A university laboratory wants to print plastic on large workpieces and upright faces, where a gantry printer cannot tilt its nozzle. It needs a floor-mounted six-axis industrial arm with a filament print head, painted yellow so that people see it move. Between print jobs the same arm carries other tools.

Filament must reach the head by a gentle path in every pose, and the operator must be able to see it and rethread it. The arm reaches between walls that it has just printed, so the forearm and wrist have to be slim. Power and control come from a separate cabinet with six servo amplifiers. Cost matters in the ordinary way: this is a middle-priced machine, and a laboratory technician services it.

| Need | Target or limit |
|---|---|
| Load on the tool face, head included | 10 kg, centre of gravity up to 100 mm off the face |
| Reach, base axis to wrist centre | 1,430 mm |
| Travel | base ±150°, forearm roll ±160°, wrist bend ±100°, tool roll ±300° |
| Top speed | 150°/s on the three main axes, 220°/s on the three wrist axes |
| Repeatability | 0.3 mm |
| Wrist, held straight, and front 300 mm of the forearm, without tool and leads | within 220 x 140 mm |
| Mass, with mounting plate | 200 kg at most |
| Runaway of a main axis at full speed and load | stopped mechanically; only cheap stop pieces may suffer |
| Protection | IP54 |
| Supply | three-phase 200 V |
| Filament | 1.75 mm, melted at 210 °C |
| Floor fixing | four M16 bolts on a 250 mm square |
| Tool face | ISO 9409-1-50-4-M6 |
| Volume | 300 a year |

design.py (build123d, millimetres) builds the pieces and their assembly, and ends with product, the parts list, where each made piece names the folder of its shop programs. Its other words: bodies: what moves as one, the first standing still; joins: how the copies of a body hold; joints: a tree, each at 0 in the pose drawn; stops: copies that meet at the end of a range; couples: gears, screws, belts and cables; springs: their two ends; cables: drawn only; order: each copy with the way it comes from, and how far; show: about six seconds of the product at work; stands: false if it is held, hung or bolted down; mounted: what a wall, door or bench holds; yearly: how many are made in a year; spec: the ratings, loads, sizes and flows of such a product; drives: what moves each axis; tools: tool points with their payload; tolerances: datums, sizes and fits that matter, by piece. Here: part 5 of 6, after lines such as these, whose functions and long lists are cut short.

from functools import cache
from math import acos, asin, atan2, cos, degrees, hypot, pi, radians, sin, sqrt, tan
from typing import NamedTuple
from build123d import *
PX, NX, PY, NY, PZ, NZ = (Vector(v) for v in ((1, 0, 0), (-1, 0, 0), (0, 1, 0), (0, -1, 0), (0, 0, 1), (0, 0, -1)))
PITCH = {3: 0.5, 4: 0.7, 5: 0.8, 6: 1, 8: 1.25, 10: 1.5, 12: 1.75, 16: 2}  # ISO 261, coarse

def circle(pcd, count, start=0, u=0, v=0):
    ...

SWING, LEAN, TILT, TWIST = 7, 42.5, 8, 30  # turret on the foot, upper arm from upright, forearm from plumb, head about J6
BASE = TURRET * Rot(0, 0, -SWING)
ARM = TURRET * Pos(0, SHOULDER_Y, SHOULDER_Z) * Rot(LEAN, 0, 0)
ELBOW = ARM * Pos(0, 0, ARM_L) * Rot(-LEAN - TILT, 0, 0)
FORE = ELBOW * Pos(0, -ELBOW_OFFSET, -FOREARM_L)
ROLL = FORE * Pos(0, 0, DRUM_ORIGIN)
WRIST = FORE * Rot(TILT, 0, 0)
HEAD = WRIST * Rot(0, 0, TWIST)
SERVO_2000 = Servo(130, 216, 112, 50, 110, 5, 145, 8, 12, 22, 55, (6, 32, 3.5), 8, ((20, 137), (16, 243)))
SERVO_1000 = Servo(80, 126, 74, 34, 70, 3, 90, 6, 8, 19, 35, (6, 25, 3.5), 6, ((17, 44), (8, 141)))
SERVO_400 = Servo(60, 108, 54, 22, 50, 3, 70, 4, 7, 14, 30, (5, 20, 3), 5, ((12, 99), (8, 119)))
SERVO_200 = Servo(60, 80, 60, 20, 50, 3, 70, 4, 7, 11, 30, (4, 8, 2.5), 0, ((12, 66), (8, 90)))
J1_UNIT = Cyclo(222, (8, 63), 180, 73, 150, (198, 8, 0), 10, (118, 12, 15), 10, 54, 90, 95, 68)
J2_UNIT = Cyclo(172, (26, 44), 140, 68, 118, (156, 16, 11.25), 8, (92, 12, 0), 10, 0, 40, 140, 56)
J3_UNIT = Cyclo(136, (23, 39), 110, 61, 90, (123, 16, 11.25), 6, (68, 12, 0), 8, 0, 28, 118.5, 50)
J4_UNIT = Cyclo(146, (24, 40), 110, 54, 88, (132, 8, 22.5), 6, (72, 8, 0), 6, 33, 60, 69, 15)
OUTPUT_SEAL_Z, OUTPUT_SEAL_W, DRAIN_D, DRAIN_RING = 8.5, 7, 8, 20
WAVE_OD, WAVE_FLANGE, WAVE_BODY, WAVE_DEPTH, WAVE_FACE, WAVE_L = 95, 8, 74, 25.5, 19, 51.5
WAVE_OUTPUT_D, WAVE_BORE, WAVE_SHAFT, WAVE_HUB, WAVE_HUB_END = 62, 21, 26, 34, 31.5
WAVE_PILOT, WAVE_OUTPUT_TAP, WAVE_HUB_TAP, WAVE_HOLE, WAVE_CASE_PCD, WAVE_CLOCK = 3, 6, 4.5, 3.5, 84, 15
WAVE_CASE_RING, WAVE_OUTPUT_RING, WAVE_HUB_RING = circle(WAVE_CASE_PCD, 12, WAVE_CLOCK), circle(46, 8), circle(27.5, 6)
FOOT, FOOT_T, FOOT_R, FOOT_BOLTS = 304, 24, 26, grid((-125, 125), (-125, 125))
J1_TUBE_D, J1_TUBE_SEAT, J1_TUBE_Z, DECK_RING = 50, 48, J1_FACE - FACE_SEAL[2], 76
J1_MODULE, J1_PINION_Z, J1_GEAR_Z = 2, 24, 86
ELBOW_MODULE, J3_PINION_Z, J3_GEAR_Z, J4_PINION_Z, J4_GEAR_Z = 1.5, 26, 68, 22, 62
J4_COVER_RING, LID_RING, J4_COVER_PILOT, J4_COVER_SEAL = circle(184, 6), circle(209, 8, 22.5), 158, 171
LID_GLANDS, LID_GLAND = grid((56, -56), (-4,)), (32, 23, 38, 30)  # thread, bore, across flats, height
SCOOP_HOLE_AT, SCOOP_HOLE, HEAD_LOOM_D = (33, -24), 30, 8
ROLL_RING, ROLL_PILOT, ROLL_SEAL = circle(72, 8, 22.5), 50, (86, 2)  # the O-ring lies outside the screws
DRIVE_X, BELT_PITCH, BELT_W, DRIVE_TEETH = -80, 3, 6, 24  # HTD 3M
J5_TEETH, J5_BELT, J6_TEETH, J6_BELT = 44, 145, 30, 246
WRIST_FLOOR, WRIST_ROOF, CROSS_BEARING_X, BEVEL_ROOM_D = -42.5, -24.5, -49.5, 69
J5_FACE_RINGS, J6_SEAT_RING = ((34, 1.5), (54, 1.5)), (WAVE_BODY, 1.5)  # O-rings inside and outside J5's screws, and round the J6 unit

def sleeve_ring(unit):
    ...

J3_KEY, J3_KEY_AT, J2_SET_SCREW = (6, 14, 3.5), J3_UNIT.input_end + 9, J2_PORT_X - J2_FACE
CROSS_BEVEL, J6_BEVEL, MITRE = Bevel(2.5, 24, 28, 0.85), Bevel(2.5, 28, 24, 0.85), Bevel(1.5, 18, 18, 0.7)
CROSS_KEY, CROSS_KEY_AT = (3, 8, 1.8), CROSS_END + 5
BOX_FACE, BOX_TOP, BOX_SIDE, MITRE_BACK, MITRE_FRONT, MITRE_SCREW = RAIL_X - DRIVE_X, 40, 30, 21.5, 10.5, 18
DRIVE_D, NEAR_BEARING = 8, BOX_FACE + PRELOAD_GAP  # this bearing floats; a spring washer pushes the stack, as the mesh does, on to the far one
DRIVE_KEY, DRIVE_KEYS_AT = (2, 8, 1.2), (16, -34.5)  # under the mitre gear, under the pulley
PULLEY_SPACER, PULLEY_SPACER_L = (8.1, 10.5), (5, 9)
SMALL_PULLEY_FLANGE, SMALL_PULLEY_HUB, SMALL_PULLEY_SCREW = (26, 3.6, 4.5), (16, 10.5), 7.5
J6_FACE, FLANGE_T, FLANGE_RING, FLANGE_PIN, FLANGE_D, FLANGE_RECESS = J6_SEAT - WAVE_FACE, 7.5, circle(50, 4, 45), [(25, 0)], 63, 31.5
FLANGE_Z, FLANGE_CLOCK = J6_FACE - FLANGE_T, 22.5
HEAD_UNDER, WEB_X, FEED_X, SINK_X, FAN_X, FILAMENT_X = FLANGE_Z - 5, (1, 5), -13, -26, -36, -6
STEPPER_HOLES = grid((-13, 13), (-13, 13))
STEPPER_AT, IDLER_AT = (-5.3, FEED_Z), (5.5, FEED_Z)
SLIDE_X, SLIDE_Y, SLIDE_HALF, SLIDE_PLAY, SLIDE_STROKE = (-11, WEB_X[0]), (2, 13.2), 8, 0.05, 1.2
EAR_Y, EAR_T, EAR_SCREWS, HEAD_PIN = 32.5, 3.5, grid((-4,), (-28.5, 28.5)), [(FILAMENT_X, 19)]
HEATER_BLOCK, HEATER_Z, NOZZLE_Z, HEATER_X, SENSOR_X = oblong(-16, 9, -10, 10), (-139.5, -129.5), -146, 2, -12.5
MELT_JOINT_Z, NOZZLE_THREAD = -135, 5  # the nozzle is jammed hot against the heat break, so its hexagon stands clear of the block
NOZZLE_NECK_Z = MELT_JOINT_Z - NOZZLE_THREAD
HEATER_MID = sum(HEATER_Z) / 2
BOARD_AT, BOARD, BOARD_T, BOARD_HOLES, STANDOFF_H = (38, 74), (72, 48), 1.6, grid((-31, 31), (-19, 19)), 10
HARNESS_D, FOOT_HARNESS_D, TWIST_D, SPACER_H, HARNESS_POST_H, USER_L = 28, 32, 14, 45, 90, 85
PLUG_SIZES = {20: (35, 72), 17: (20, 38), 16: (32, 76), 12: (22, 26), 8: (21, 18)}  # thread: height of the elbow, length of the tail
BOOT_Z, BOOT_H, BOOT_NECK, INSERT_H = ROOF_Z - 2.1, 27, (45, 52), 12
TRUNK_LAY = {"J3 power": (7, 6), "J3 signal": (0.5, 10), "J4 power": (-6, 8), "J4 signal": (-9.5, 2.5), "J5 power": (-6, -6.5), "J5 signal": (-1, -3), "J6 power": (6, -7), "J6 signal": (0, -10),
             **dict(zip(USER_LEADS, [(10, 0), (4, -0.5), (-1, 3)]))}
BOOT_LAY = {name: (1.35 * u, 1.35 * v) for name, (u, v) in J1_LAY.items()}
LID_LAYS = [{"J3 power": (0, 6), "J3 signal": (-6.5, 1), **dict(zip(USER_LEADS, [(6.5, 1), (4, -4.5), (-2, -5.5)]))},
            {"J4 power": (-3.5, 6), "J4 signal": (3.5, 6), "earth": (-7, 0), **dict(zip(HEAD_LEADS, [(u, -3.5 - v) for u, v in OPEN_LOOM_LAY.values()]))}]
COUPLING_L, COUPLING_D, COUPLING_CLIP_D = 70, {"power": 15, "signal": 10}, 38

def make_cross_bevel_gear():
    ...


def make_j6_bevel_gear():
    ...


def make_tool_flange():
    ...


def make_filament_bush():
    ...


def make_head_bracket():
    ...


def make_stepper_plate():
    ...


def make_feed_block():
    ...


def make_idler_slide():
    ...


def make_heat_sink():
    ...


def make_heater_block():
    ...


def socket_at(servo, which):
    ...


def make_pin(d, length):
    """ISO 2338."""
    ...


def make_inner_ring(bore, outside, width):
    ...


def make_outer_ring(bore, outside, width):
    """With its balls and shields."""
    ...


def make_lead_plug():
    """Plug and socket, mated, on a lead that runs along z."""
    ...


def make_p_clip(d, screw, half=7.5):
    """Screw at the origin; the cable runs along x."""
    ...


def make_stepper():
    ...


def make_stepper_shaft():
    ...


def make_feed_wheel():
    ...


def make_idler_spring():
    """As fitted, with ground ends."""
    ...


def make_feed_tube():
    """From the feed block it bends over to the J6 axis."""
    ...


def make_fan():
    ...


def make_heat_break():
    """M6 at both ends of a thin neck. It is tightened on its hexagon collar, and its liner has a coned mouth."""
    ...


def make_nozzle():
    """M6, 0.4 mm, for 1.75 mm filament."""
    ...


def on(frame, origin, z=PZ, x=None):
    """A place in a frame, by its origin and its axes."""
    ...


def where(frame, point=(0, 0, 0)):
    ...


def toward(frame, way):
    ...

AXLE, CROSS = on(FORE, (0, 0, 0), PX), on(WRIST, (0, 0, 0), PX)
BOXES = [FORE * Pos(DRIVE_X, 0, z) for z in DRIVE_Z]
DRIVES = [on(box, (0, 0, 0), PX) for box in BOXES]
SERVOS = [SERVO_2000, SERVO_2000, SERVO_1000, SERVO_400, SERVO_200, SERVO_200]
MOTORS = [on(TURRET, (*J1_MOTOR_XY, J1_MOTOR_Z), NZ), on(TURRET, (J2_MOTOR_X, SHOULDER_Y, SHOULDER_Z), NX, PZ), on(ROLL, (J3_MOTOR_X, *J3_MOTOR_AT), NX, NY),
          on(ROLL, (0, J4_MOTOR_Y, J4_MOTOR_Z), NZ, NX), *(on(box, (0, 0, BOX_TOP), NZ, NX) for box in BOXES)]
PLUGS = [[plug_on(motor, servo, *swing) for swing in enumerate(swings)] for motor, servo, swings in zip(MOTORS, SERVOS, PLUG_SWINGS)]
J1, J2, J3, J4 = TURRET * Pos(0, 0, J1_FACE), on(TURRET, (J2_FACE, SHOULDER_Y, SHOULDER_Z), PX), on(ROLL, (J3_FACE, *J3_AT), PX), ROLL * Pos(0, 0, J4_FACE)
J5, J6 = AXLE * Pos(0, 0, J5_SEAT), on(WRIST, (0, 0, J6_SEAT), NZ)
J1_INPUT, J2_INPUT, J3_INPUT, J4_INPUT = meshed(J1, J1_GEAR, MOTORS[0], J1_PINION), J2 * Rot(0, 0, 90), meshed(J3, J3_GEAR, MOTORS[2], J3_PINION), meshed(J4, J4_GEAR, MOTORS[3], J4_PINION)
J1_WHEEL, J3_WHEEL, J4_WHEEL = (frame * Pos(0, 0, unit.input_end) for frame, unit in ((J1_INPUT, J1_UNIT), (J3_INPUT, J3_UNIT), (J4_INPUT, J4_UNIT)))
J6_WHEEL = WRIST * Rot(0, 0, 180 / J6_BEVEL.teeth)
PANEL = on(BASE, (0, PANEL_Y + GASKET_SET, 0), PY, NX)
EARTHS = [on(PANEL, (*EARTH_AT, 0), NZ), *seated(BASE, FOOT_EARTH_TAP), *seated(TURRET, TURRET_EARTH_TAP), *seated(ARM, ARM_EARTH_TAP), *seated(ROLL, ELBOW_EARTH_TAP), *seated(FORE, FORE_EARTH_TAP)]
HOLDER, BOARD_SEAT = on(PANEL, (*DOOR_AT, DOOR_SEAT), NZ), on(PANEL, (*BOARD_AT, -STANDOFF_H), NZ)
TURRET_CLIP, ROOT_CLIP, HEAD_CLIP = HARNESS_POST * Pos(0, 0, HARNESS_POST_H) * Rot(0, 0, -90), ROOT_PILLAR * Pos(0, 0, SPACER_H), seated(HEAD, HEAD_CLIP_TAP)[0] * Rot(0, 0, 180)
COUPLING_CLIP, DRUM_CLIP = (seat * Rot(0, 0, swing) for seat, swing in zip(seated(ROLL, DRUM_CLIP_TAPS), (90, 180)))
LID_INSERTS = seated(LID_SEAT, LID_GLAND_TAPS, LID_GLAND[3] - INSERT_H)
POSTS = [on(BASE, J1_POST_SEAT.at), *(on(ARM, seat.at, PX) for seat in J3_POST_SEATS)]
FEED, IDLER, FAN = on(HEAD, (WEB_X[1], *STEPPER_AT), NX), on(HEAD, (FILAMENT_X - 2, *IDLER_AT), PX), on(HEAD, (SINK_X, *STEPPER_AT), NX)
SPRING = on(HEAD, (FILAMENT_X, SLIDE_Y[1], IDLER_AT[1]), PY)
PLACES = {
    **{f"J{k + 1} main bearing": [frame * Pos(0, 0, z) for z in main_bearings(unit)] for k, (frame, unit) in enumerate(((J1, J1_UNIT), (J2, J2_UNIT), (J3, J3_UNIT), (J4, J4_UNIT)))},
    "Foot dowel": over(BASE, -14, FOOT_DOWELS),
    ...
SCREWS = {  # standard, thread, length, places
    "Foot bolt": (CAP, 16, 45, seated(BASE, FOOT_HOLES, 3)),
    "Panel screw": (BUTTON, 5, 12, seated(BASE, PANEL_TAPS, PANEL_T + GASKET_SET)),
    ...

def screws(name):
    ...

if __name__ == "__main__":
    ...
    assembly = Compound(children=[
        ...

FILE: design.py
        CROSS * Pos(0, 0, CROSS_BEARING_X) * make_inner_ring(10, 22, 6),  # Cross bearing inner-1
        CROSS * Pos(0, 0, CROSS_BEARING_X) * make_outer_ring(10, 22, 6),  # Cross bearing outer-1
        CROSS * make_cross_bevel_gear(),  # Cross bevel gear-1
        J6_WHEEL * make_j6_bevel_gear(),  # J6 bevel gear-1
        HEAD * make_tool_flange(),  # Tool flange-1
        HEAD * Pos(*FLANGE_PIN[0], FLANGE_Z - 4) * make_pin(6, 10),  # Flange dowel-1
        HEAD * make_head_bracket(),  # Head bracket-1
        HEAD_CLIP * make_p_clip(HEAD_LOOM_D, 3, 4.5),  # Head clip-1
        HEAD * Pos(*HEAD_PIN[0], HEAD_UNDER - 6) * make_pin(3, 10),  # Head dowel-1
        HEAD * make_stepper_plate(),  # Stepper plate-1
        FEED * make_stepper(),  # Feed stepper-1
        FEED * make_stepper_shaft(),  # Feed stepper shaft-1
        FEED * make_feed_wheel(),  # Feed wheel-1
        HEAD * make_feed_block(),  # Feed block-1
        HEAD * make_feed_tube(),  # Feed tube-1
        HEAD * make_filament_bush(),  # Filament bush-1
        HEAD * make_idler_slide(),  # Idler slide-1
        SPRING * make_idler_spring(),  # Idler spring-1
        on(HEAD, (SLIDE_X[0] + 0.3, *IDLER_AT), PX) * make_pin(3, 10),  # Idler pin-1
        IDLER * make_inner_ring(3, 10, 4),  # Idler bearing inner-1
        IDLER * make_outer_ring(3, 10, 4),  # Idler bearing outer-1
        HEAD * make_heat_sink(),  # Heat sink-1
        FAN * make_fan(),  # Fan-1
        HEAD * Pos(FILAMENT_X, 0, MELT_JOINT_Z) * make_heat_break(),  # Heat break-1
        HEAD * make_heater_block(),  # Heater block-1
        on(HEAD, (HEATER_X, -10, HEATER_MID), PY) * make_pin(6, 20),  # Cartridge heater-1
        on(HEAD, (SENSOR_X, -5, HEATER_MID), PY) * make_pin(3, 15),  # Thermistor-1
        HEAD * Pos(FILAMENT_X, 0, NOZZLE_NECK_Z) * make_nozzle(),  # Nozzle-1
        *[at * make_lead_plug() for at in PLACES["Lead plug"]],  # Lead plug
        *screws("Foot bolt"),  # Foot bolt
        *screws("Panel screw"),  # Panel screw
        *screws("Socket screw"),  # Socket screw
        *screws("Earth screw"),  # Earth screw
        *screws("Door screw"),  # Door screw
        *screws("Holder screw"),  # Holder screw
        *screws("Board screw"),  # Board screw
        *screws("J1 carrier screw"),  # J1 carrier screw
        *screws("J1 case screw"),  # J1 case screw
        *screws("J1 gear screw"),  # J1 gear screw
        *screws("J1 pinion screw"),  # J1 pinion screw
        *screws("J1 motor screw"),  # J1 motor screw
        *screws("J2 case screw"),  # J2 case screw
        *screws("J2 carrier screw"),  # J2 carrier screw
        *screws("J2 motor screw"),  # J2 motor screw
        *screws("J2 set screw"),  # J2 set screw
        *screws("Band screw"),  # Band screw
        *screws("Hub cover screw"),  # Hub cover screw
        *screws("Harness clip screw"),  # Harness clip screw
        *screws("Inner clip screw"),  # Inner clip screw
        *screws("Pillar screw"),  # Pillar screw
        *screws("Head clip screw"),  # Head clip screw
        *screws("J3 carrier screw"),  # J3 carrier screw
        *screws("J3 case screw"),  # J3 case screw
        *screws("J3 pinion screw"),  # J3 pinion screw
        *screws("J3 motor screw"),  # J3 motor screw
        *screws("Bracket screw"),  # Bracket screw
        *screws("Wire clip screw"),  # Wire clip screw
        *screws("J4 case screw"),  # J4 case screw
        *screws("J4 carrier screw"),  # J4 carrier screw
        *screws("J4 gear screw"),  # J4 gear screw
        *screws("J4 pinion screw"),  # J4 pinion screw
        *screws("J4 motor screw"),  # J4 motor screw
        *screws("Gear cover screw"),  # Gear cover screw
        *screws("Lid screw"),  # Lid screw
        *screws("Roll screw"),  # Roll screw
        *screws("Seam screw"),  # Seam screw
        *screws("Cover screw"),  # Cover screw
        *screws("Hatch screw"),  # Hatch screw
        *screws("Step screw"),  # Step screw
        *screws("Root cover screw"),  # Root cover screw
        *screws("J5 motor screw"),  # J5 motor screw
        *screws("J5 box screw"),  # J5 box screw
        *screws("J5 rail screw"),  # J5 rail screw
        *screws("J6 motor screw"),  # J6 motor screw
        *screws("J6 box screw"),  # J6 box screw
        *screws("J6 rail screw"),  # J6 rail screw
        *screws("Motor gear screw"),  # Motor gear screw
        *screws("Drive pulley screw"),  # Drive pulley screw
        *screws("J5 case screw"),  # J5 case screw
        *screws("J5 output screw"),  # J5 output screw
        *screws("J5 pulley screw"),  # J5 pulley screw
        *screws("J6 pulley screw"),  # J6 pulley screw
        *screws("Cross bevel screw"),  # Cross bevel screw
        *screws("J6 bevel screw"),  # J6 bevel screw
        *screws("J6 case screw"),  # J6 case screw
        *screws("Cap screw"),  # Cap screw
        *screws("Cap foot screw"),  # Cap foot screw
        *screws("Flange screw"),  # Flange screw
        *screws("Head screw"),  # Head screw
        *screws("Ear screw"),  # Ear screw
        *screws("Block screw"),  # Block screw
        *screws("Stack screw"),  # Stack screw
        *screws("Fan screw"),  # Fan screw
        *screws("Spring screw"),  # Spring screw
        *screws("Feed wheel screw"),  # Feed wheel screw
        *screws("Heater screw"),  # Heater screw
    ])


# ================================================================ pieces
def copies(*names):
    """A name without a number stands for all of its copies."""
    counts = {name: len(SCREWS[name][3] if name in SCREWS else PLACES.get(name, [0])) for name in names}
    return [copy for name in names for copy in ([name] if name[0] == "@" or name[-1].isdigit() else [f"{name}-{k + 1}" for k in range(counts[name])])]


def made(material, finish, *names):
    return {name: {"folder": name.lower().replace(" ", "_"), "material": material, "finish": finish} for name in names}


def bought(what, material, finish, grams, threads=(), **more):
    return {"bought": what, "material": material, "finish": finish, "grams": grams, **({"threads": threads} if threads else {}), **more}


def thread(d, start, end, pitch=0, male=False):
    return [{"male": male, "d": d, "pitch": pitch or PITCH[d], "from": list(start), "to": list(end)}]


def threads_at(points, d, start, end, pitch=0, male=False):
    return [one for at in points for one in thread(d, (*at, start), (*at, end), pitch, male)]


def stub(d, pitch, end):
    return threads_at([(0, 0)], d, 0, end, pitch, True)


YELLOW, BLACK_PAINT, BRIGHT, DARK, ZINC, RUBBER, ALLOY = "#f0b40a paint", "black paint", "bright steel", "blackened steel", "zinc steel", "black rubber", "aluminium"
C45, GEAR_STEEL, RACE_STEEL, MILD, AL, BRASS = "steel C45", "alloy steel 42CrMo4", "bearing steel 100Cr6", "mild steel S235", "aluminium 6061-T6", "brass C360"


def key_piece(key):
    return bought(f"feather key, round ends, {key[0]} square and {key[1]} long (DIN 6885)", C45, BRIGHT, round(0.0075 * key[0] ** 2 * key[1], 1))


def motor_pieces(size, servo, rating, grams):
    what = f"AC servo motor, {servo.frame} frame, 200 V, {rating}, with oil seal, 24 V brake and 17-bit absolute encoder"
    sockets = [thread(servo.plugs[k][0], socket_at(servo, k), Vector(socket_at(servo, k)) - PX * 6, 1) for k in (0, 1)]
    end = threads_at([(0, 0)], servo.end_screw, servo.shaft_l, servo.shaft_l - 2.5 * servo.end_screw) if servo.end_screw else ()
    parts = (("housing", AL, BLACK_PAINT, sockets[0]), ("stator", "electrical steel M270-35A", "copper", ()), ("rotor", C45, BRIGHT, end), ("brake", MILD, ZINC, ()), ("encoder", AL, BLACK_PAINT, sockets[1]))
    return {**{f"{size} motor {part}": bought(what, material, finish, mass, threads) for (part, material, finish, threads), mass in zip(parts, grams)},
            f"{size} motor seal": bought(what, "rubber NBR", RUBBER, grams[-1]), f"{size} motor O-ring": {"bought": f"ORING {servo.pilot + 3}x1.5"}, f"{size} motor key": key_piece(servo.key)}


def cyclo_pieces(joint, unit, rating, grams, input_threads=()):
    what = f"cycloidal reducer with main bearings{'' if unit is J4_UNIT else ' and output seal'}, {rating}"
    seal = {} if unit is J4_UNIT else {f"{joint} reducer seal": bought(what, "rubber NBR", RUBBER, round(unit.carrier * (unit.body - 8 - unit.carrier) / 80))}
    taps = () if unit is J4_UNIT else threads_at(circle(*unit.carrier_ring), unit.carrier_screw, 0, 2 * unit.carrier_screw)
    parts = (("reducer case", BLACK_PAINT if unit is J1_UNIT else YELLOW, ()), ("reducer carrier", DARK, taps), ("reducer input", BRIGHT, input_threads), ("main bearing", BRIGHT, ()))
    return {f"{joint} {part}": bought(what, GEAR_STEEL, finish, mass, threads) for (part, finish, threads), mass in zip(parts, grams)} | seal


def seal_piece(sizes, grams):
    return bought(f"rotary shaft seal {sizes}, type A, nbr", "rubber NBR", RUBBER, grams)


WAVE_UNIT, FEED_MOTOR = "strain wave reducer, hollow unit 20, 50 to 1, 25 N m, bore 21, with a free output spigot and a pin hole", "stepper motor NEMA 14, 35 x 34, D shaft 5 x 15, 1.8 deg, 0.18 N m"
LOCKED = ("J1 pinion screw", "J3 pinion screw", "J4 pinion screw", "J6 pulley screw", "Bracket screw", "Harness clip screw", "Wire clip screw", "Step screw", "Head screw", "Flange screw",
          "J1 gear screw", "J4 gear screw", "J2 set screw", "J4 carrier screw", "Motor gear screw", "Drive pulley screw", "J5 pulley screw", "J5 output screw",
          "Cross bevel screw", "J6 bevel screw", "Feed wheel screw", "Spring screw", "Ear screw", "Holder screw", "Socket screw",
          "J5 box screw", "J5 rail screw", "J6 box screw", "J6 rail screw", "J2 carrier screw", "J3 carrier screw", "Band screw", "Earth screw",
          "Roll screw", "Inner clip screw", "Pillar screw", "Head clip screw", "Cap foot screw")
PAINTED = ("J2 case screw", "J3 case screw", "Hub cover screw", "Lid screw", "Cover screw", "Hatch screw", "Step screw", "Root cover screw", "Cap screw", "Cap foot screw", "Pillar screw", "J6 case screw")
PIECES = {
    **made("cast iron", BLACK_PAINT, "Pedestal"),
    **made(MILD, "#30363c paint", "Mounting pad"),
    **made("ductile iron", YELLOW, "Turret"),
    **made("aluminium A356", YELLOW, "Upper arm", "Elbow housing", "Elbow lid", "Forearm root", "Forearm", "Side cover", "Wrist body", "Wrist cap"),  # the five links are T6
    **made("case-hardening steel 16MnCr5", BRIGHT, "J1 centre gear", "J1 pinion", "J3 gear", "J3 pinion", "J4 centre gear", "J4 pinion", "Cross bevel gear", "J6 bevel gear"),
    **made(C45, DARK, "J1 cable tube", "J4 cable tube", "Roll shaft", "Cross shaft", "Drive shaft", "Mitre spacer", "Wrist guide", "Stop band"),
    **made("structural steel S355", DARK, "Stop post", "Elbow stop post"),
    **made(C45, "nickel", "Tool flange"),
    **made(AL, ALLOY, "Gear cover", "Mitre box", "J5 pulley", "J6 pulley", "Head bracket", "Stepper plate", "Feed block", "Idler slide", "Heat sink", "Heater block"),
    **made("acetal (POM)", "white plastic", "Filament bush"),
    **made(MILD, ZINC, "Rear panel", "Battery door", "Tension plate", "J6 pulley rim"),
    **made(MILD, BLACK_PAINT, "Connector bracket", "Cable guard"),
    **made("aluminium 5052-H32", YELLOW, "Shoulder cover", "Elbow cover", "Hatch cover", "Root cover"),
    **made(MILD, YELLOW, "Step cover"),
    **made("rubber NBR", RUBBER, "Cover gasket", "Panel gasket", "Door gasket", "Lid gasket", "Cap gasket", "Motor collar"),
    **made("foam", RUBBER, "Hatch gasket", "Step gasket", "Root gasket"),
    **made("TPU", "#d8d2bc plastic", "Stop pad"),
    **made("FR4", "green plastic", "Battery board"),
    **motor_pieces("Main", SERVO_2000, "2 kW, 6.4 N m, 12 A", (3500, 3700, 2800, 1550, 450, 5)),
    **motor_pieces("Elbow", SERVO_1000, "1 kW, 3.2 N m, 5.3 A", (1000, 850, 950, 600, 200, 4.5)),
    **motor_pieces("Roll", SERVO_400, "400 W, 1.27 N m, 2.7 A", (520, 370, 480, 290, 100, 4)),
    **motor_pieces("Wrist", SERVO_200, "200 W, 0.64 N m, 1.4 A", (400, 260, 320, 210, 90, 3.5)),
    **cyclo_pieces("J1", J1_UNIT, "hollow, 32.54 to 1, 490 N m", (5600, 6100, 950, 400), threads_at(sleeve_ring(J1_UNIT), 6, J1_UNIT.input_end, J1_UNIT.input_end - 12)),
    **cyclo_pieces("J2", J2_UNIT, "121 to 1, 600 N m", (2500, 5200, 650, 230), thread(6, (J2_UNIT.input_d / 2, 0, J2_SET_SCREW), (13.8, 0, J2_SET_SCREW))),
    **cyclo_pieces("J3", J3_UNIT, "41 to 1, 245 N m", (1500, 2500, 400, 150)),
    **cyclo_pieces("J4", J4_UNIT, "hollow, 27 to 1, 98 N m", (1790, 1800, 320, 170), threads_at(sleeve_ring(J4_UNIT), 4, J4_UNIT.input_end, J4_UNIT.input_end - 8)),
    "Wrist reducer housing": bought(WAVE_UNIT, GEAR_STEEL, YELLOW, 938),
    "Wrist reducer output": bought(WAVE_UNIT, RACE_STEEL, BRIGHT, 276, threads_at(WAVE_OUTPUT_RING, 4, WAVE_FACE, WAVE_FACE - WAVE_OUTPUT_TAP)),
    "Wave generator": bought(WAVE_UNIT, GEAR_STEEL, BRIGHT, 120, threads_at(WAVE_HUB_RING, 3, -WAVE_HUB_END, WAVE_HUB_TAP - WAVE_HUB_END)),
    "Motor mitre gear": bought("mitre gear, module 1.5, 18 teeth, bore 11 with keyway, hardened", C45, DARK, 23, thread(4, (0, -10, -MITRE_SCREW), (0, -SERVO_200.shaft / 2, -MITRE_SCREW))),
    "Shaft mitre gear": bought("mitre gear, module 1.5, 18 teeth, bore 8 with keyway, hardened", C45, DARK, 27),
    **{f"J{5 + k} pulley spacer": bought(f"steel spacer sleeve 8.1 x 10.5 x {length}", MILD, ZINC, round(0.275 * length, 1)) for k, length in enumerate(PULLEY_SPACER_L)},
    "Drive pulley": bought("timing pulley HTD 3M, 24 teeth, 6 mm belt, bore 8 with keyway", AL, ALLOY, 11, thread(4, (0, SMALL_PULLEY_HUB[0] / 2, SMALL_PULLEY_SCREW), (0, DRIVE_D / 2, SMALL_PULLEY_SCREW))),
    **{name: bought(f"timing belt round-tooth 3 mm, 6 wide, endless, {BELT_PITCH * teeth} long, {teeth} teeth", "rubber", RUBBER, round(teeth / 25), flexible=True) for name, teeth in (("J5 belt", J5_BELT), ("J6 belt", J6_BELT))},
    **{f"{name} bearing {ring}": {"bought": f"BEARING {size}"} for name, size in (("Drive", "688, sealed 2RS"), ("Pulley", "6800, sealed 2RS"), ("Cross", 6900), ("Idler", 623)) for ring in ("inner", "outer")},

    **{f"J3 input bearing {ring}": bought("deep groove ball bearing 6904, 20 x 37 x 9", RACE_STEEL, BRIGHT, grams) for ring, grams in (("inner", 12), ("outer", 25))},
    **{f"{joint} input bearing {ring}": bought(f"thin section bearing {sizes}", RACE_STEEL, BRIGHT, grams) for joint, sizes, masses in (("J1", "60 x 78 x 10, radial, 11.4 kN", (42.7, 48.6, 11.9)), ("J4", "40 x 52 x 7, radial, 3.4 kN", (13.3, 15, 3.5)))
       for ring, grams in zip(("inner", "outer", "balls"), masses)},
    "Guide seal": bought("rotary shaft seal 15 x 21 x 3, without spring, nbr", "rubber NBR", RUBBER, 1.3),
    "Cross seal": bought("rotary shaft seal 10 x 17 x 3, without spring, nbr", "rubber NBR", RUBBER, 0.9),
    **{f"Bonded seal {part}": bought("bonded seal for M6 cap screws, 6.7 x 10 x 1, nitrile", material, finish, grams) for part, material, finish, grams in (("ring", C45, ZINC, 0.22), ("lip", "rubber NBR", RUBBER, 0.02))},
    **{f"{name} O-ring": {"bought": f"ORING {bore}x{cord}"} for name, (bore, cord) in (("Roll shaft", ROLL_SEAL), ("J5 inner", J5_FACE_RINGS[0]), ("J5 outer", J5_FACE_RINGS[1]), ("J6", J6_SEAT_RING))},
    "J1 shaft seal": seal_piece("50 x 72 x 8", 30), "J4 shaft seal": seal_piece("100 x 120 x 12", 70), "J4 tube seal": seal_piece("30 x 47 x 7", 16),
    **{f"{name} O-ring": {"bought": f"ORING {unit.body - 3}x2"} for name, unit in (("J1", J1_UNIT), ("J2", J2_UNIT), ("Elbow", J3_UNIT))},
    "Deck O-ring": {"bought": f"ORING {DECK_RING}x2"}, "Drain O-ring": {"bought": f"ORING {DRAIN_RING}x2"}, "Gear cover O-ring": {"bought": f"ORING {J4_COVER_SEAL}x1.5"},
    "J3 gear key": key_piece(J3_KEY), "J6 pulley key": key_piece(CROSS_KEY), "Drive key": key_piece(DRIVE_KEY),
    **{f"{joint} pinion washer": bought(f"extra large washer ISO7094 M{m}", MILD, ZINC, grams) for joint, m, grams in (("J1", 8, 13), ("J3", 6, 5.4), ("J4", 5, 3.6))},
    "J2 carrier washer": {"bought": "ISO7089 M10, hardened 300 HV", "finish": DARK}, "J3 carrier washer": {"bought": "ISO7089 M8, hardened 300 HV", "finish": DARK},
    "Foot washer": {"bought": "ISO7089 M16", "finish": DARK}, "Wire clip nut": {"bought": "ISO4032 M5"},
    "Foot dowel": {"bought": "ISO2338 12x24"}, "Seam dowel": {"bought": "ISO2338 6x16"}, "Flange dowel": {"bought": "ISO2338 6x10"}, "Idler pin": {"bought": "ISO2338 3x10"},
    "Band dowel": {"bought": "ISO2338 10x32"}, "Head dowel": {"bought": "ISO2338 3x10"},
    "Output dowel": bought("diamond locating pin 4 x 10, hardened and ground", RACE_STEEL, BRIGHT, 0.8),
    "Grease plug": bought("screw plug DIN908 M10x1, steel, hexagon socket 5, with seal", MILD, YELLOW, 7.3, stub(10, 1, -8)),
    "Vent plug": bought("taper screw plug DIN906 M10x1, steel, hexagon socket 5", MILD, YELLOW, 3.9, stub(10, 1, -8)),
    "Preload washer": bought("curved spring washer 15 x 18.6 x 0.25, free height 1.8", "spring steel", DARK, 0.2, flexible=True),
    "Drive spring washer": bought("curved spring washer 12 x 15.7 x 0.25, free height 1.6", "spring steel", DARK, 0.16, flexible=True),
    "Drain plug": bought("breather drain plug M10x1, porous bronze, hexagon socket 5", "sintered bronze", "brass", 3.4, stub(10, 1, -8)),
    "Hole plug": bought("ribbed blanking cap 15 mm", "LDPE", "#f0b40a plastic", 0.8),
    "Stop buffer": bought("polyurethane buffer sleeve 16 x 32 x 22, 95 Shore A", "TPU", "black plastic", 16),
    "Harness gland": bought("split cable gland M36x1.5, for 28 mm", "PA6", "black plastic", 80, stub(36, 1.5, -8)),
    "Gland tie": bought("cable tie 3.6 x 200", "PA6", "#d9d2bd plastic", 0.7, flexible=True),
    "Lid gland": bought("split cable gland M32x1.5, for a 23 mm insert", "PA6", "black plastic", 28, stub(32, 1.5, -8)),
    "Lead holder": bought("screw-in cable holder M3, snap eye for 5 mm", "PA6", "white plastic", 0.4, stub(3, 0.5, -2.8)),
    "Lead plug": bought("wire-to-wire connector pair, keyed and latched, 2 mm pitch, 2 A", "PA6", "white plastic", 0.5),
    "Harness clip": bought("cushioned harness clamp for 28 mm, M6", MILD, ZINC, 18),
    "Wire clip": bought("cushioned harness clamp for 8 mm, M5", MILD, DARK, 8),
    "Power socket": bought("flange connector MIL-DTL-5015, insert 40-9, keyed: 1 pin of 46 A, 22 of 23 A, 24 of 13 A", AL, ALLOY, 220),
    "Panel socket": bought("flange connector MIL-DTL-5015, insert 28-21, 37 pins, keyed", AL, ALLOY, 95),
    **{f"{name} socket gasket": bought(f"flange gasket for MIL-DTL-5015, shell {shell}", "rubber CR", RUBBER, grams) for name, shell, grams in (("Power", 40, 2.7), ("Panel", 28, 1.6))},
    **{name: bought("panel connector M12, 12 pins, keyed", BRASS, finish, 24, stub(16, 1, -10)) for name, finish in (("Signal socket", "nickel"), ("Bus socket", "#23379b plastic"))},
    "Socket nut": bought("connector lock nut M16x1", BRASS, "nickel", 2.8, threads_at([(0, 0)], 16, 0, 3, 1)),
    "User connector": bought("circular connector, 16 pins, keyed, with plug and back shell", AL, ALLOY, 150, stub(28, 1, -16)),
    "Connector nut": bought("connector lock nut M28x1", AL, ALLOY, 3.7, threads_at([(0, 0)], 28, 0, 5, 1)),
    **{name: bought(f"angled connector, keyed, {rating}", "zinc", "nickel" if name.startswith("Main") else BLACK_PAINT, grams, stub(d, 1, -5)) for name, rating, d, grams in (
        ("Main power plug", "6 pins, 630 V 36 A", 20, 130), ("Main signal plug", "8 pins", 16, 85), ("Elbow plug", "M17, 7 pins, 630 V 16 A", 17, 55),
        ("Wrist plug", "M12, M-coded, 6 pins, 630 V 8 A", 12, 24), ("Encoder plug", "M8, 6 pins, 30 V 1.5 A", 8, 9))},
    "Earth terminal": bought("ring terminal M4, bare, 2.5 mm2", "copper", "nickel", 0.4),
    "Earth washer": bought("toothed lock washer DIN6797 M4", "spring steel", ZINC, 0.14),
    "Standoff": bought("hexagon standoff M3 x 10, male-female", BRASS, "brass", 1.8, stub(3, 0.5, -4) + threads_at([(0, 0)], 3, STANDOFF_H, STANDOFF_H - 6)),
    "Clip spacer": bought("steel pillar M6 x 45, male-female", MILD, ZINC, 29, stub(6, 1, -8) + threads_at([(0, 0)], 6, SPACER_H, SPACER_H - 12)),
    "Harness post": bought("steel pillar M6 x 90, male-female", MILD, ZINC, 60, stub(6, 1, -8) + threads_at([(0, 0)], 6, HARNESS_POST_H, HARNESS_POST_H - 12)),
    "Root pillar": bought("steel pillar M5 x 45, female-female", MILD, ZINC, 27, threads_at([(0, 0)], 5, 0, 12) + threads_at([(0, 0)], 5, SPACER_H, SPACER_H - 12)),
    **{f"{name} clip": bought(f"cushioned harness clamp for {d} mm, M{m}", MILD, ZINC, grams) for name, d, m, grams in (
        ("Foot", FOOT_HARNESS_D, 6, 20), ("Loom", HEAD_LOOM_D, 6, 8), ("Coupling", COUPLING_CLIP_D, 5, 22), ("Twist", TWIST_D, 5, 11), ("Head", HEAD_LOOM_D, 3, 4))},
    "Coupling insert": bought(f"slit rubber clamp insert {COUPLING_CLIP_D} x {INSERT_H}, with four holes", "rubber NBR", RUBBER, 9),
    "Wrist power coupling": bought("in-line connector pair, keyed, M12, M-coded, 6 pins, 630 V 8 A", "zinc", "nickel", 38),
    "Wrist signal coupling": bought("in-line connector pair, keyed, M8, 6 pins, 30 V 1.5 A", "zinc", "nickel", 16),
    "Bell mouth": bought("rubber bell-mouth grommet for a 44 mm bore", "rubber", RUBBER, 20),
    "Tube bush": bought("rubber end grommet for 50 mm conduit", "rubber", RUBBER, 8),
    **{f"{name} insert": bought(f"slit multi-hole gland insert {bore} x {INSERT_H}, pierced for {len(lay)} leads", "rubber NBR", RUBBER, grams) for name, bore, lay, grams in (
        ("Boot", BOOT_NECK[0], BOOT_LAY, 17), ("Harness", HARNESS_D, TRUNK_LAY, 7), ("Right lid", LID_GLAND[1], LID_LAYS[0], 5), ("Left lid", LID_GLAND[1], LID_LAYS[1], 5))},
    "Boot clamp": bought("stepless low-profile hose clamp 52 x 7 x 0.6", "stainless steel 304", BRIGHT, 5, flexible=True),
    "Cable boot": bought("rubber cable boot 66 to 45 mm", "rubber", RUBBER, 22),
    "Roll bush": bought("rubber end grommet for a 25 mm bore", "rubber", RUBBER, 1.6),
    "Scoop sleeve": bought("slit rubber cable plug 30, pierced for 4 leads, cut on the slant", "rubber", RUBBER, 9),
    "Idler spring": bought("compression spring, wire 0.7, outside 4.6, free length 9.5, 6 coils, ground ends, 10 N/mm", "spring steel", BRIGHT, 0.2),
    "Feed tube": bought("PTFE tube 4 x 2, 68 long", "PTFE", "white plastic", 1.4, flexible=True),
    "Cell holder": bought("battery holder 1 x AA, with leads", "PP", "black plastic", 5),
    "Cell": bought("primary cell ER14505, AA, 3.6 V, 2.4 Ah", MILD, "#7a3c9c plastic", 18),
    "Feed stepper": bought(FEED_MOTOR, MILD, ALLOY, 110, threads_at(STEPPER_HOLES, 3, 0, -4)),
    "Feed stepper shaft": bought(FEED_MOTOR, C45, BRIGHT, 6),
    "Feed wheel": bought("toothed filament feed wheel, 9 mm, bore 5", BRASS, "brass", 3, thread(3, (0, 4.5, 7), (0, 2.5, 7))),
    "Fan": bought("fan 35 x 35 x 10, 24 V 1 W, with finger guard", "PBT-GF30", "black plastic", 9),
    "Heat break": bought("heat break M6 x 14, with hexagon collar and PTFE liner, for 1.75 mm filament", "stainless steel 304", BRIGHT, 2.9, stub(6, 1, 5) + threads_at([(0, 0)], 6, 8.5, 14, 1, True)),
    "Nozzle": bought("printer nozzle M6, 0.4 mm", BRASS, "brass", 2.6, stub(6, 1, NOZZLE_THREAD)),
    "Cartridge heater": bought("cartridge heater 6 x 20, 24 V 40 W, with thermal fuse", "stainless steel 304", BRIGHT, 3.5),
    "Thermistor": bought("thermistor cartridge 3 x 15, NTC 100k", "copper", "nickel", 0.8),
    **{name: {"bought": f"{standard} M{m}x{length}" + ", thread lock" * (name in LOCKED), "finish": YELLOW if name in PAINTED else DARK} for name, (standard, m, length, _) in SCREWS.items()},
}

# ================================================================ bodies and joints
MOTOR_NAMES = [("Main", 1), ("Main", 2), ("Elbow", 1), ("Roll", 1), ("Wrist", 1), ("Wrist", 2)]


def motor(axis, *parts):
    size, copy = MOTOR_NAMES[axis - 1]
    return [f"{size} motor {part}-{copy}" for part in parts or ("housing", "stator", "brake", "encoder", "seal", "O-ring")]


def each(copy, *names):
    return [f"{name}-{copy}" for name in names]


def some(name, *numbers):
    return [f"{name}-{k}" for k in numbers]


def reducer(axis, *parts):
    return copies(*(f"J{axis} {part}" for part in parts or ("reducer case", "main bearing", "case screw", "motor screw")))


def geared_rotor(axis):
    return motor(axis, "rotor", "key") + reducer(axis, "pinion", "pinion washer", "pinion screw")


def earth(copy):
    return each(copy, "Earth washer", "Earth terminal", "Earth screw")


BODIES = {
    "base": copies("Mounting pad", "Pedestal"),
    "turret": copies("Turret", "Clip spacer-1", "Loom clip", "Harness clip screw-5", "Harness post", *each(3, "Harness clip", "Harness clip screw"),
                     "J1 shaft seal", "J1 O-ring", "J2 O-ring", "J1 reducer seal", "J2 reducer seal", "J1 input bearing outer", "J1 input bearing balls", "Cable boot", "Boot insert", "Boot clamp",
                     *earth(3), *reducer(1), *reducer(2), *motor(1), *motor(2), *(name for k in (1, 2) for name in each(k, "Grease plug", "Main power plug", "Main signal plug"))),
    "upper arm": copies("Upper arm", "Stop band", "Stop pad", "Band screw", "Band dowel", "Shoulder cover", "Elbow cover", "Hub cover screw", *some("Harness clip", 1, 2), *some("Harness clip screw", 1, 2),
                        *(name for k in (2, 3) for name in reducer(k, "reducer carrier", "carrier screw", "carrier washer") + each(k, "Stop buffer", "Vent plug") + each(k - 1, "Elbow stop post", "Drain O-ring")), *earth(4)),
    "elbow": copies("Elbow housing", "Elbow lid", "Lid gasket", "Motor collar", "Lid screw", "Gear cover", "Gear cover screw", "Harness gland", "Gland tie", "Lid gland", "Connector bracket", "Cable guard", "Bracket screw", "User connector", "Connector nut",
                    "Harness insert", "Right lid insert", "Left lid insert", "Coupling clip", "Coupling insert", "Wrist power coupling", "Wrist signal coupling", "Twist clip-1", *some("Inner clip screw", 1, 2),
                    "Bus socket", "Signal socket-2", "Socket nut", "Wire clip", "Wire clip screw", "Wire clip nut", "J3 input bearing outer", "J4 input bearing outer", "J4 input bearing balls", "J3 reducer seal", "J4 shaft seal", "J4 tube seal", *earth(5),
                    *some("Elbow O-ring", 1, 2), *some("Grease plug", 3, 4), "Vent plug-4", "Gear cover O-ring", "Elbow plug", "Wrist plug-1", *some("Encoder plug", 1, 2), *reducer(3), *reducer(4), *motor(3), *motor(4)),
    "forearm": copies("Forearm", "Forearm root", "Roll shaft", "Roll screw", "Roll shaft O-ring", "Roll bush", "Scoop sleeve", "J4 cable tube", "J4 reducer carrier", "J4 carrier screw", "Seam screw", "Seam dowel", "Hole plug", "Side cover", "Cover gasket", "Cover screw",
                      "Hatch cover", "Hatch gasket", "Hatch screw", "Step cover", "Step gasket", "Step screw", "Root cover", "Root gasket", "Root cover screw", "Lead holder", *earth(6),
                      "Bonded seal ring", "Bonded seal lip", "Root pillar", "Pillar screw", "Twist clip-2", "Inner clip screw-3", "Drive spring washer",
                      "Wrist reducer housing-1", "J5 case screw", *motor(5), *motor(6), *some("Mitre box", 1, 2), *some("Tension plate", 1, 2), *some("Grease plug", 5, 6, 7),
                      *some("Wrist plug", 2, 3), *some("Encoder plug", 3, 4), "Drive bearing outer", *(name for k in (5, 6) for name in reducer(k, "belt", "motor screw", "box screw", "rail screw"))),
    "wrist": copies("Wrist body", "Wrist cap", "Cap screw", "Wrist guide", "Grease plug-8", "Wrist reducer output-1", "J5 output screw", "Cross bearing outer", "Wrist reducer housing-2", "J6 case screw", "Lead plug",
                    "Cap gasket", "Cap foot screw", "Cross seal", "J5 inner O-ring", "J5 outer O-ring", "J6 O-ring", "Vent plug-5", "Output dowel-1"),
    "flange": copies("Tool flange", "Wrist reducer output-2", "Flange screw", "Flange dowel", "Head bracket", "Head screw", "Head dowel", "Ear screw", "Feed stepper", "Stepper plate", "Feed block", "Heat sink", "Fan", "Stack screw",
                     "Output dowel-2", "Head clip", "Head clip screw", "Block screw", "Fan screw", "Feed tube", "Filament bush", "Idler spring", "Spring screw", "Heat break", "Heater block", "Cartridge heater", "Thermistor", "Heater screw", "Nozzle"),
    "J1 input": reducer(1, "reducer input", "centre gear", "gear screw", "input bearing inner"), "J1 rotor": geared_rotor(1),
    "J2 rotor": motor(2, "rotor", "key") + reducer(2, "reducer input", "set screw"),
    "J3 input": reducer(3, "reducer input", "gear", "gear key", "input bearing inner"), "J3 rotor": geared_rotor(3),
    "J4 input": reducer(4, "reducer input", "centre gear", "gear screw", "input bearing inner"), "J4 rotor": geared_rotor(4),
    "J5 input": copies("Wave generator-1", "J5 pulley", "J5 pulley screw", "Preload washer", "Pulley bearing outer"),
    "J6 input": copies("Wave generator-2", "Guide seal", "J6 bevel gear", "J6 bevel screw"),
    "cross shaft": copies("Cross shaft", "Cross bevel gear", "Cross bevel screw", "Cross bearing inner", "Pulley bearing inner", "J6 pulley", "J6 pulley key", "J6 pulley rim", "J6 pulley screw"),
    **{f"J{4 + k} drive": each(k, "Drive shaft", "Shaft mitre gear", "Drive pulley", "Drive pulley screw") + some("Drive bearing inner", 2 * k - 1, 2 * k) + some("Drive key", 2 * k - 1, 2 * k) + reducer(4 + k, "pulley spacer") for k in (1, 2)},
    **{f"J{4 + k} rotor": each(k, "Wrist motor rotor", "Wrist motor key", "Mitre spacer", "Motor mitre gear", "Motor gear screw") for k in (1, 2)},
    "feed": copies("Feed stepper shaft", "Feed wheel", "Feed wheel screw"), "idler slide": copies("Idler slide", "Idler pin", "Idler bearing inner"), "idler": copies("Idler bearing outer"),
}


def hinge(name, parent, frame, axis=PZ, moves=None, limits=None, pose=0):
    return {"name": name, "type": "hinge", "on": parent, "moves": moves or name, "at": list(where(frame)), "axis": list(toward(frame, axis)), **({"range": [end - pose for end in limits]} if limits else {})}


JOINTS = [  # the ranges are the controller's; J1 to J3 meet padded stops 2.5 degrees past them
    hinge("J1", "base", J1, PZ, "turret", (-165, 165), SWING),
    hinge("J2", "turret", ARM, PX, "upper arm", (-70, 95), LEAN),
    hinge("J3", "upper arm", ELBOW, PX, "elbow", (-75, 85), 90 - LEAN - TILT),
    hinge("J4", "elbow", J4, PZ, "forearm", (-180, 180)),
    hinge("J5", "forearm", FORE, PX, "wrist", (-115, 115), TILT),
    hinge("J6", "wrist", WRIST * Pos(0, 0, FLANGE_Z), PZ, "flange", (-360, 360), TWIST),
    hinge("J1 input", "turret", J1_WHEEL), hinge("J1 rotor", "turret", MOTORS[0], NZ), hinge("J2 rotor", "turret", MOTORS[1], NZ),
    hinge("J3 input", "elbow", J3_WHEEL), hinge("J3 rotor", "elbow", MOTORS[2], NZ), hinge("J4 input", "elbow", J4_WHEEL), hinge("J4 rotor", "elbow", MOTORS[3], NZ),
    hinge("J5 input", "forearm", J5), hinge("J5 drive", "forearm", DRIVES[0]), hinge("J5 rotor", "forearm", MOTORS[4], NZ),
    hinge("J6 input", "wrist", J6, NZ), hinge("cross shaft", "wrist", CROSS * Pos(0, 0, CROSS_BEARING_X)), hinge("J6 drive", "forearm", DRIVES[1]), hinge("J6 rotor", "forearm", MOTORS[5], NZ),
    hinge("feed", "flange", FEED), {**hinge("idler slide", "flange", SPRING, limits=(0, SLIDE_STROKE)), "type": "slide"}, hinge("idler", "idler slide", IDLER),
]


def couple(follows, drive, follower, driver, **how):
    return {"follows": follows, "drive": drive, "between": copies(follower, driver), **how}


COUPLES = [
    couple("J1 input", "J1", "J1 reducer input", "J1 reducer carrier", ratio=-32.54, unit=True),
    couple("J1 rotor", "J1 input", "J1 pinion", "J1 centre gear", ratio=-J1_GEAR_Z / J1_PINION_Z),
    couple("J2 rotor", "J2", "J2 reducer input", "J2 reducer carrier", ratio=121, unit=True),
    couple("J3 input", "J3", "J3 reducer input", "J3 reducer carrier", ratio=-41, unit=True),
    couple("J3 rotor", "J3 input", "J3 pinion", "J3 gear", ratio=-J3_GEAR_Z / J3_PINION_Z),
    couple("J4 input", "J4", "J4 reducer input", "J4 reducer carrier", ratio=27, unit=True),
    couple("J4 rotor", "J4 input", "J4 pinion", "J4 centre gear", ratio=-J4_GEAR_Z / J4_PINION_Z),
    *(couple(f"J{4 + k} input", f"J{4 + k}", *each(k, "Wave generator", "Wrist reducer output"), ratio=-50, unit=True) for k in (1, 2)),
    couple("J5 drive", "J5 input", "Drive pulley-1", "J5 pulley", belt="J5 belt-1"),
    couple("cross shaft", "J6 input", "Cross bevel gear", "J6 bevel gear", ratio=-J6_BEVEL.teeth / CROSS_BEVEL.teeth),
    couple("J6 drive", "cross shaft", "Drive pulley-2", "J6 pulley", belt="J6 belt-1"),  # the J6 motor also turns with J5, to keep the flange still; this couple leaves that out
    *(couple(f"J{4 + k} rotor", f"J{4 + k} drive", *each(k, "Motor mitre gear", "Shaft mitre gear"), ratio=-1) for k in (1, 2)),
]
RATINGS = [(490, 1225, 190), (580, 1450, 173), (240, 600, 223), (70, 200, 250), (25, 48, 270), (20, 30, 336)]  # rated and peak N m, degrees a second


# ================================================================ order of assembly
def put(frame, way, travel, *names):
    return {"put": copies(*names), "from": list(toward(frame, way)), "travel": travel}


def steer(frame, moves, *names):
    return {"put": copies(*names), "path": [list(where(frame, move) - frame.position) for move in moves]}


def first(*names):
    return {"put": copies(*names)}


def drive_in(*names):
    """Screws go in along their own axis."""
    name, _, number = copies(*names)[0].rpartition("-")
    _, _, length, places = SCREWS[name]
    return put(places[int(number) - 1], PZ, length + 220, *names)


def stretch_on(name):
    return {"put": copies(name), "in_place": "wound"}  # O-rings are stretched on, and endless belts laid over their pulleys


def group(name, *steps):
    return {"group": name, "steps": list(steps)}


def whole_motor(axis):
    return [first(*motor(axis, "housing", "stator", "rotor", "brake", "encoder", "seal")), put(MOTORS[axis - 1], PZ, 80, *motor(axis, "O-ring"))]


def whole_reducer(axis, o_ring):
    return [first(*reducer(axis, "reducer case", "reducer carrier", "reducer input", "main bearing", *["reducer seal"] * (axis < 4))), stretch_on(o_ring)]


def fit_motor(axis):
    frame = MOTORS[axis - 1]
    gear = [put(frame, PZ, 80, f"J{axis} pinion"), put(frame, PZ, 30, f"J{axis} pinion washer"), drive_in(f"J{axis} pinion screw")] if axis != 2 else []
    return [group(f"J{axis} motor", *whole_motor(axis), put(frame, PX, 100, *motor(axis, "key")), *gear), put(frame, NZ, 250, f"@J{axis} motor"), drive_in(f"J{axis} motor screw")]


def fit_plugs(axis, *names):
    return [put(frame, PZ, 30, name) for frame, name in zip(PLUGS[axis - 1], names)]


def fit_post(k, name):
    return [put(POSTS[k - 1], PZ, 150, name), put(POSTS[k - 1], PZ, 150, f"Stop buffer-{k}")]


def fit_earth(k):
    return [put(EARTHS[k - 1], PZ, 220, name) for name in earth(k)]


def fit_stoppers(name, *numbers):
    return [put(PLACES[name][k - 1], PZ, 220, f"{name}-{k}") for k in numbers]


def bearing(name, copy=1):
    return each(copy, f"{name} bearing inner", f"{name} bearing outer")


def wave_unit(copy):
    return each(copy, "Wrist reducer housing", "Wrist reducer output", "Wave generator")


def fit_wrist_drive(k, *moves):
    axis, box = 4 + k, BOXES[k - 1]
    return [
        group(f"J{axis} motor", *whole_motor(axis), put(box, NZ, 40, f"Mitre spacer-{k}"), put(box, NX, 50, f"Wrist motor key-{k}"), put(box, NZ, 40, f"Motor mitre gear-{k}"), drive_in(f"Motor gear screw-{k}")),
        group(f"J{axis} shaft", first(f"Drive shaft-{k}"), put(box, PY, 20, f"Drive key-{2 * k - 1}")),
        group(f"J{axis} drive", first(f"Mitre box-{k}"), put(box, NX, 80, *bearing("Drive", 2 * k - 1)), steer(box, [(-8, 0, 0), (0, 0, 70)], f"Shaft mitre gear-{k}"), put(box, NX, 80, f"@J{axis} shaft"),
              put(box, NX, 60, *bearing("Drive", 2 * k)), put(box, NX, 60, f"Drive spring washer-{k}"), put(box, NX, 60, f"Tension plate-{k}"), drive_in(f"J{axis} box screw"), put(box, NX, 60, f"J{axis} pulley spacer"),
              put(box, PY, 60, f"Drive key-{2 * k}"), put(box, NX, 60, f"Drive pulley-{k}"), drive_in(f"Drive pulley screw-{k}"), put(box, PZ, 60, f"@J{axis} motor"), drive_in(f"J{axis} motor screw")),
        steer(FORE, [*moves, (-130, 0, 0)], f"@J{axis} drive"), drive_in(f"J{axis} rail screw"),
    ]


ORDER = [
    first("Mounting pad"), put(BASE, PZ, 40, "Foot dowel"),
    group("J1 reducer", *whole_reducer(1, "J1 O-ring"), put(J1, PZ, 40, "J1 centre gear"), drive_in("J1 gear screw"), put(J1, PZ, 40, *bearing("J1 input"), "J1 input bearing balls")),
    group("turret", first("Turret"), put(J1, NZ, 120, "J1 shaft seal"), put(J1, NZ, 120, "@J1 reducer"), drive_in("J1 case screw")),
    group("foot", first("Pedestal"), put(BASE, PZ, 60, "J1 cable tube"), put(BASE, PZ, 160, "Deck O-ring"), *fit_post(1, "Stop post"), put(J1, PZ, 200, "@turret"), drive_in("J1 carrier screw"),
          put(BASE, NZ, 220, "Bell mouth", "Clip spacer-2"), put(BASE, NZ, 220, "Foot clip"), drive_in("Harness clip screw-4"), *fit_earth(2)),
    put(BASE, PZ, 60, "@foot"), *fit_earth(3), put(BASE, PZ, 220, "Tube bush", "Clip spacer-1", "Harness post"), put(BASE, PZ, 220, "Cable boot"), put(BASE, PZ, 220, "Boot insert"), put(BASE, PZ, 220, "Boot clamp"),
    put(BASE, PZ, 220, "Harness clip-3", "Loom clip"), drive_in(*some("Harness clip screw", 3, 5)),
    *(steer(BASE, [(0, 0, 70), (2 * x, 0, 0)], f"Foot {part}-{k + 1}") for k, (x, _) in enumerate(FOOT_BOLTS) for part in ("washer", "bolt")), *fit_motor(1),
    group("J2 reducer", *whole_reducer(2, "J2 O-ring")), put(J2, NZ, 200, "@J2 reducer"), drive_in("J2 case screw"), *fit_motor(2), drive_in("J2 set screw"),
    *fit_plugs(1, "Main power plug-1", "Main signal plug-1"), *fit_plugs(2, "Main power plug-2", "Main signal plug-2"),
    group("upper arm", first("Upper arm"), put(ARM, PX, 60, "Band dowel"), put(ARM, PX, 60, "Stop band"), drive_in("Band screw"), put(ARM, PX, 60, "Stop pad"),
          *fit_post(2, "Elbow stop post-1"), *fit_post(3, "Elbow stop post-2"), put(ARM, PX, 90, *some("Drain O-ring", 1, 2)), *fit_stoppers("Vent plug", 2, 3), *fit_earth(4)),
    put(ARM, NX, 200, "@upper arm"), put(ARM, NX, 120, "J2 carrier washer"), drive_in("J2 carrier screw"),
    group("J3 reducer", *whole_reducer(3, "Elbow O-ring-1"), put(J3_INPUT, PX, 90, "J3 gear key"), put(J3, PZ, 60, "J3 gear"), put(J3, PZ, 40, *bearing("J3 input"))),
    group("J4 reducer", *whole_reducer(4, "Elbow O-ring-2")),
    group("elbow", first("Elbow housing"), put(J3, NZ, 200, "@J3 reducer"), drive_in("J3 case screw"), put(J4, PZ, 200, "@J4 reducer"), drive_in("J4 case screw"), put(J4, NZ, 40, "J4 shaft seal"), *fit_earth(5)),
    put(ARM, PX, 200, "@elbow"), put(ARM, NX, 120, "J3 carrier washer"), drive_in("J3 carrier screw"), *fit_motor(3),
    put(ARM, NX, 60, "Shoulder cover", "Elbow cover"), drive_in("Hub cover screw"), put(ARM, NX, 60, *some("Harness clip", 1, 2)), drive_in(*some("Harness clip screw", 1, 2)),
    group("J6 reducer", first(*wave_unit(2)), put(WRIST, PZ, 40, "Guide seal"), put(WRIST, PZ, 40, "J6 bevel gear"), drive_in("J6 bevel screw")),
    group("wrist body", first("Wrist body"), put(WRIST, PX, 110, "Cross seal"), put(WRIST, NX, 30, "Output dowel-1", "J5 inner O-ring", "J5 outer O-ring"), put(WRIST, NZ, 30, "J6 O-ring")),
    group("root", first("Forearm root"), put(FORE, NZ, 200, "Root pillar"), drive_in("Pillar screw"), put(FORE, NZ, 200, "Twist clip-2"), drive_in("Inner clip screw-3")),
    group("forearm", first("Forearm"), put(FORE, PX, 80, *wave_unit(1)), drive_in("J5 case screw"), put(FORE, NX, 80, "J5 pulley"), drive_in("J5 pulley screw"),
          put(FORE, PX, 60, "@wrist body"), drive_in("J5 output screw"), put(FORE, PX, 130, *bearing("Cross")), put(FORE, PX, 200, "Cross shaft"),
          steer(WRIST, [(5.5, 0, 0), (0, 0, 45), (120, 0, 0)], "Cross bevel gear"), drive_in("Cross bevel screw"), put(FORE, NX, 60, "Preload washer"), put(FORE, NX, 60, *bearing("Pulley")),
          steer(CROSS, [(4, 0, 0), (0, 0, -50)], "J6 pulley key"), put(FORE, NX, 60, "J6 pulley"),
          *fit_wrist_drive(2, (0, 0, -130)), *fit_wrist_drive(1), stretch_on("J5 belt"), stretch_on("J6 belt"), put(FORE, NX, 60, "J6 pulley rim"), drive_in("J6 pulley screw"),
          put(WRIST, NZ, 80, "@J6 reducer"), drive_in("J6 case screw"), put(FORE, PX, 130, "Step gasket"), put(FORE, PX, 130, "Step cover"), drive_in("Step screw"),
          *(steer(WRIST, [(0, 0, 1), (110, 0, 0)], name) for name in ("Cap gasket", "Wrist cap")), drive_in("Cap foot screw"), drive_in("Cap screw"),
          steer(WRIST, [(0, 0, 70), (90, 0, 0)], "Wrist guide"), put(HEAD, NZ, 40, "Tool flange"), put(HEAD, NZ, 40, "Output dowel-2"), drive_in("Flange screw"),
          put(FORE, NX, 60, "Lead holder"), *fit_earth(6),
          put(FORE, PZ, 130, "Seam dowel"), put(FORE, PZ, 140, "@root"), drive_in("Seam screw"), put(FORE, PZ, 30, "Hole plug"),
          put(FORE, PZ, 30, "Roll shaft O-ring"), put(FORE, PZ, 30, "Roll shaft"), *(put(FORE, PZ, 30, *each(k + 1, "Bonded seal ring", "Bonded seal lip")) for k in range(len(ROLL_RING))),
          drive_in("Roll screw"), put(FORE, PZ, 50, "J4 cable tube"), put(FORE, NZ, 60, "Scoop sleeve")),
    put(FORE, NZ, 150, "@forearm"), drive_in("J4 carrier screw"), put(ROLL, PZ, 150, "J4 centre gear"), drive_in("J4 gear screw"), put(ROLL, PZ, 150, *bearing("J4 input"), "J4 input bearing balls"),
    put(ROLL, PZ, 150, "Gear cover O-ring"), put(ROLL, PZ, 150, "Gear cover"), drive_in("Gear cover screw"), put(ROLL, PZ, 150, "J4 tube seal"), put(ROLL, PZ, 150, "Roll bush"),
    group("couplings", first("Coupling clip"), put(COUPLING_CLIP, PX, 30, "Coupling insert"), *(put(COUPLING_CLIP, PX, 80, name) for name in copies("Wrist power coupling", "Wrist signal coupling"))),
    put(ROLL, PZ, 150, "@couplings"), put(ROLL, PZ, 150, "Twist clip-1"), drive_in(*some("Inner clip screw", 1, 2)),
    *fit_motor(4), put(ROLL, NX, 100, "Harness gland"), put(ROLL, NX, 100, "Harness insert"), {"put": copies("Gland tie"), "in_place": "tied"},
    put(ROLL, PZ, 120, "Lid gasket"), put(ROLL, PZ, 120, "Elbow lid"), drive_in("Lid screw"), put(ROLL, PZ, 80, "Motor collar"), put(ROLL, PZ, 80, "Lid gland"), put(ROLL, PZ, 80, "Right lid insert", "Left lid insert"),
    group("guard", first("Cable guard"), put(ROLL, NX, 80, "Wire clip"), drive_in("Wire clip screw"), put(ROLL, PX, 30, "Wire clip nut")), put(ROLL, PX, 200, "@guard"),
    put(ROLL, PX, 200, "Connector bracket"), drive_in("Bracket screw"), put(ROLL, NY, 100, "User connector", "Bus socket", "Signal socket-2"), put(ROLL, PY, 160, "Connector nut", "Socket nut"),
    steer(MOTORS[2], [(12, 0, 0), (0, 0, -150)], "Elbow plug"), put(PLUGS[2][1], PZ, 30, "Encoder plug-1"), *(step for axis in (4, 5, 6) for step in fit_plugs(axis, f"Wrist plug-{axis - 3}", f"Encoder plug-{axis - 2}")),
    put(FORE, NX, 60, "Root gasket"), put(FORE, NX, 60, "Root cover"), drive_in("Root cover screw"),
    put(FORE, NX, 60, "Cover gasket"), put(FORE, NX, 60, "Side cover"), drive_in("Cover screw"), put(FORE, PX, 130, "Hatch gasket"), put(FORE, PX, 130, "Hatch cover"), drive_in("Hatch screw"),
    *fit_stoppers("Grease plug", *range(1, 9)), *fit_stoppers("Vent plug", 1, 4, 5), put(BASE, PY, 60, "Drain plug"),
    group("panel", first("Rear panel"), put(PANEL, PZ, 40, "Power socket gasket", "Panel socket gasket"), put(PANEL, PZ, 40, "Power socket", "Panel socket", "Signal socket-1"), drive_in("Socket screw"), *fit_earth(1),
          put(PANEL, NZ, 40, "Standoff"), put(PANEL, NZ, 40, "Battery board"), drive_in("Board screw")),
    put(PANEL, PZ, 60, "Panel gasket"), put(PANEL, PZ, 60, "@panel"), drive_in("Panel screw"), put(PANEL, PZ, 60, "Door gasket"),
    group("door", first("Battery door"), put(HOLDER, PZ, 30, "Cell holder"), drive_in("Holder screw"), put(HOLDER, PZ, 30, "Cell")), put(PANEL, PZ, 60, "@door"), drive_in("Door screw"),
    put(HEAD, NZ, 30, "Flange dowel"), put(HEAD, NZ, 30, "Head bracket"), put(HEAD, NZ, 70, "Head screw"),
    group("feeder", first("Feed stepper", "Feed stepper shaft"), put(FEED, PZ, 30, "Feed wheel"), drive_in("Feed wheel screw"), put(FEED, PZ, 30, "Stepper plate")),
    group("idler", first("Idler slide"), put(HEAD, NY, 30, *bearing("Idler")), put(HEAD, PX, 30, "Idler pin")),
    group("print head", first("Feed block"), put(HEAD, PX, 30, "@idler"), put(HEAD, PY, 30, "Idler spring"), drive_in("Spring screw"), put(HEAD, NZ, 30, "Heat break"), put(HEAD, NZ, 30, "Heater block"), put(HEAD, NZ, 30, "Nozzle"),
          put(HEAD, PY, 40, "Cartridge heater", "Thermistor"), drive_in("Heater screw-1"), drive_in("Heater screw-2"),
          put(HEAD, PX, 80, "@feeder"), drive_in("Block screw"), put(HEAD, NX, 60, "Heat sink"), drive_in("Stack screw"), put(HEAD, NX, 60, "Fan"), drive_in("Fan screw"),
          put(HEAD, PZ, 30, "Head dowel", "Feed tube"), put(HEAD, PZ, 30, "Filament bush")),
    steer(HEAD, [(0, 0, -70), (150, 0, 0)], "@print head"), put(HEAD, NZ, 70, "Ear screw"), put(HEAD, NZ, 70, "Head clip"), put(HEAD, NZ, 70, "Head clip screw"), put(WRIST, PX, 80, "Lead plug"),
]


# ================================================================ cables
def way(body, frame, *marks):
    """Marks of a cable's way on one body: point and heading."""
    return [(body, where(frame, point), toward(frame, heading)) for point, heading in marks]


def aside(marks, at, side):
    """The way of the lead that lies at (u, v) in a bundle; side is the bundle's u at its last mark."""
    ahead, shifted = marks[-1][2], []
    for body, point, heading in marks[::-1]:
        side, ahead = side - (ahead + heading) * (side.dot(heading) / (1 + ahead.dot(heading))), heading
        shifted.append((body, point + side * at[0] + heading.cross(side) * at[1], heading))
    return shifted[::-1]


def cable(d, finish, *ways):
    return {"d": d, "finish": finish, "through": [[body, list(point), list(heading)] for marks in ways for body, point, heading in marks]}


def into_plug(body, axis, which):
    height, length = PLUG_SIZES[SERVOS[axis - 1].plugs[which][0]]
    return way(body, PLUGS[axis - 1][which], ((length, 0, height), NX))


def through(body, frame, at, start=0, end=INSERT_H):
    return way(body, frame, *(((*at, z), PZ if end > start else NZ) for z in (start, end)))


def through_lid(name, outward=True):
    k = name in LID_LAYS[1]
    return through("elbow", LID_INSERTS[k], LID_LAYS[k][name], *(INSERT_H - LID_GLAND[3] - 8, INSERT_H)[::1 if outward else -1])
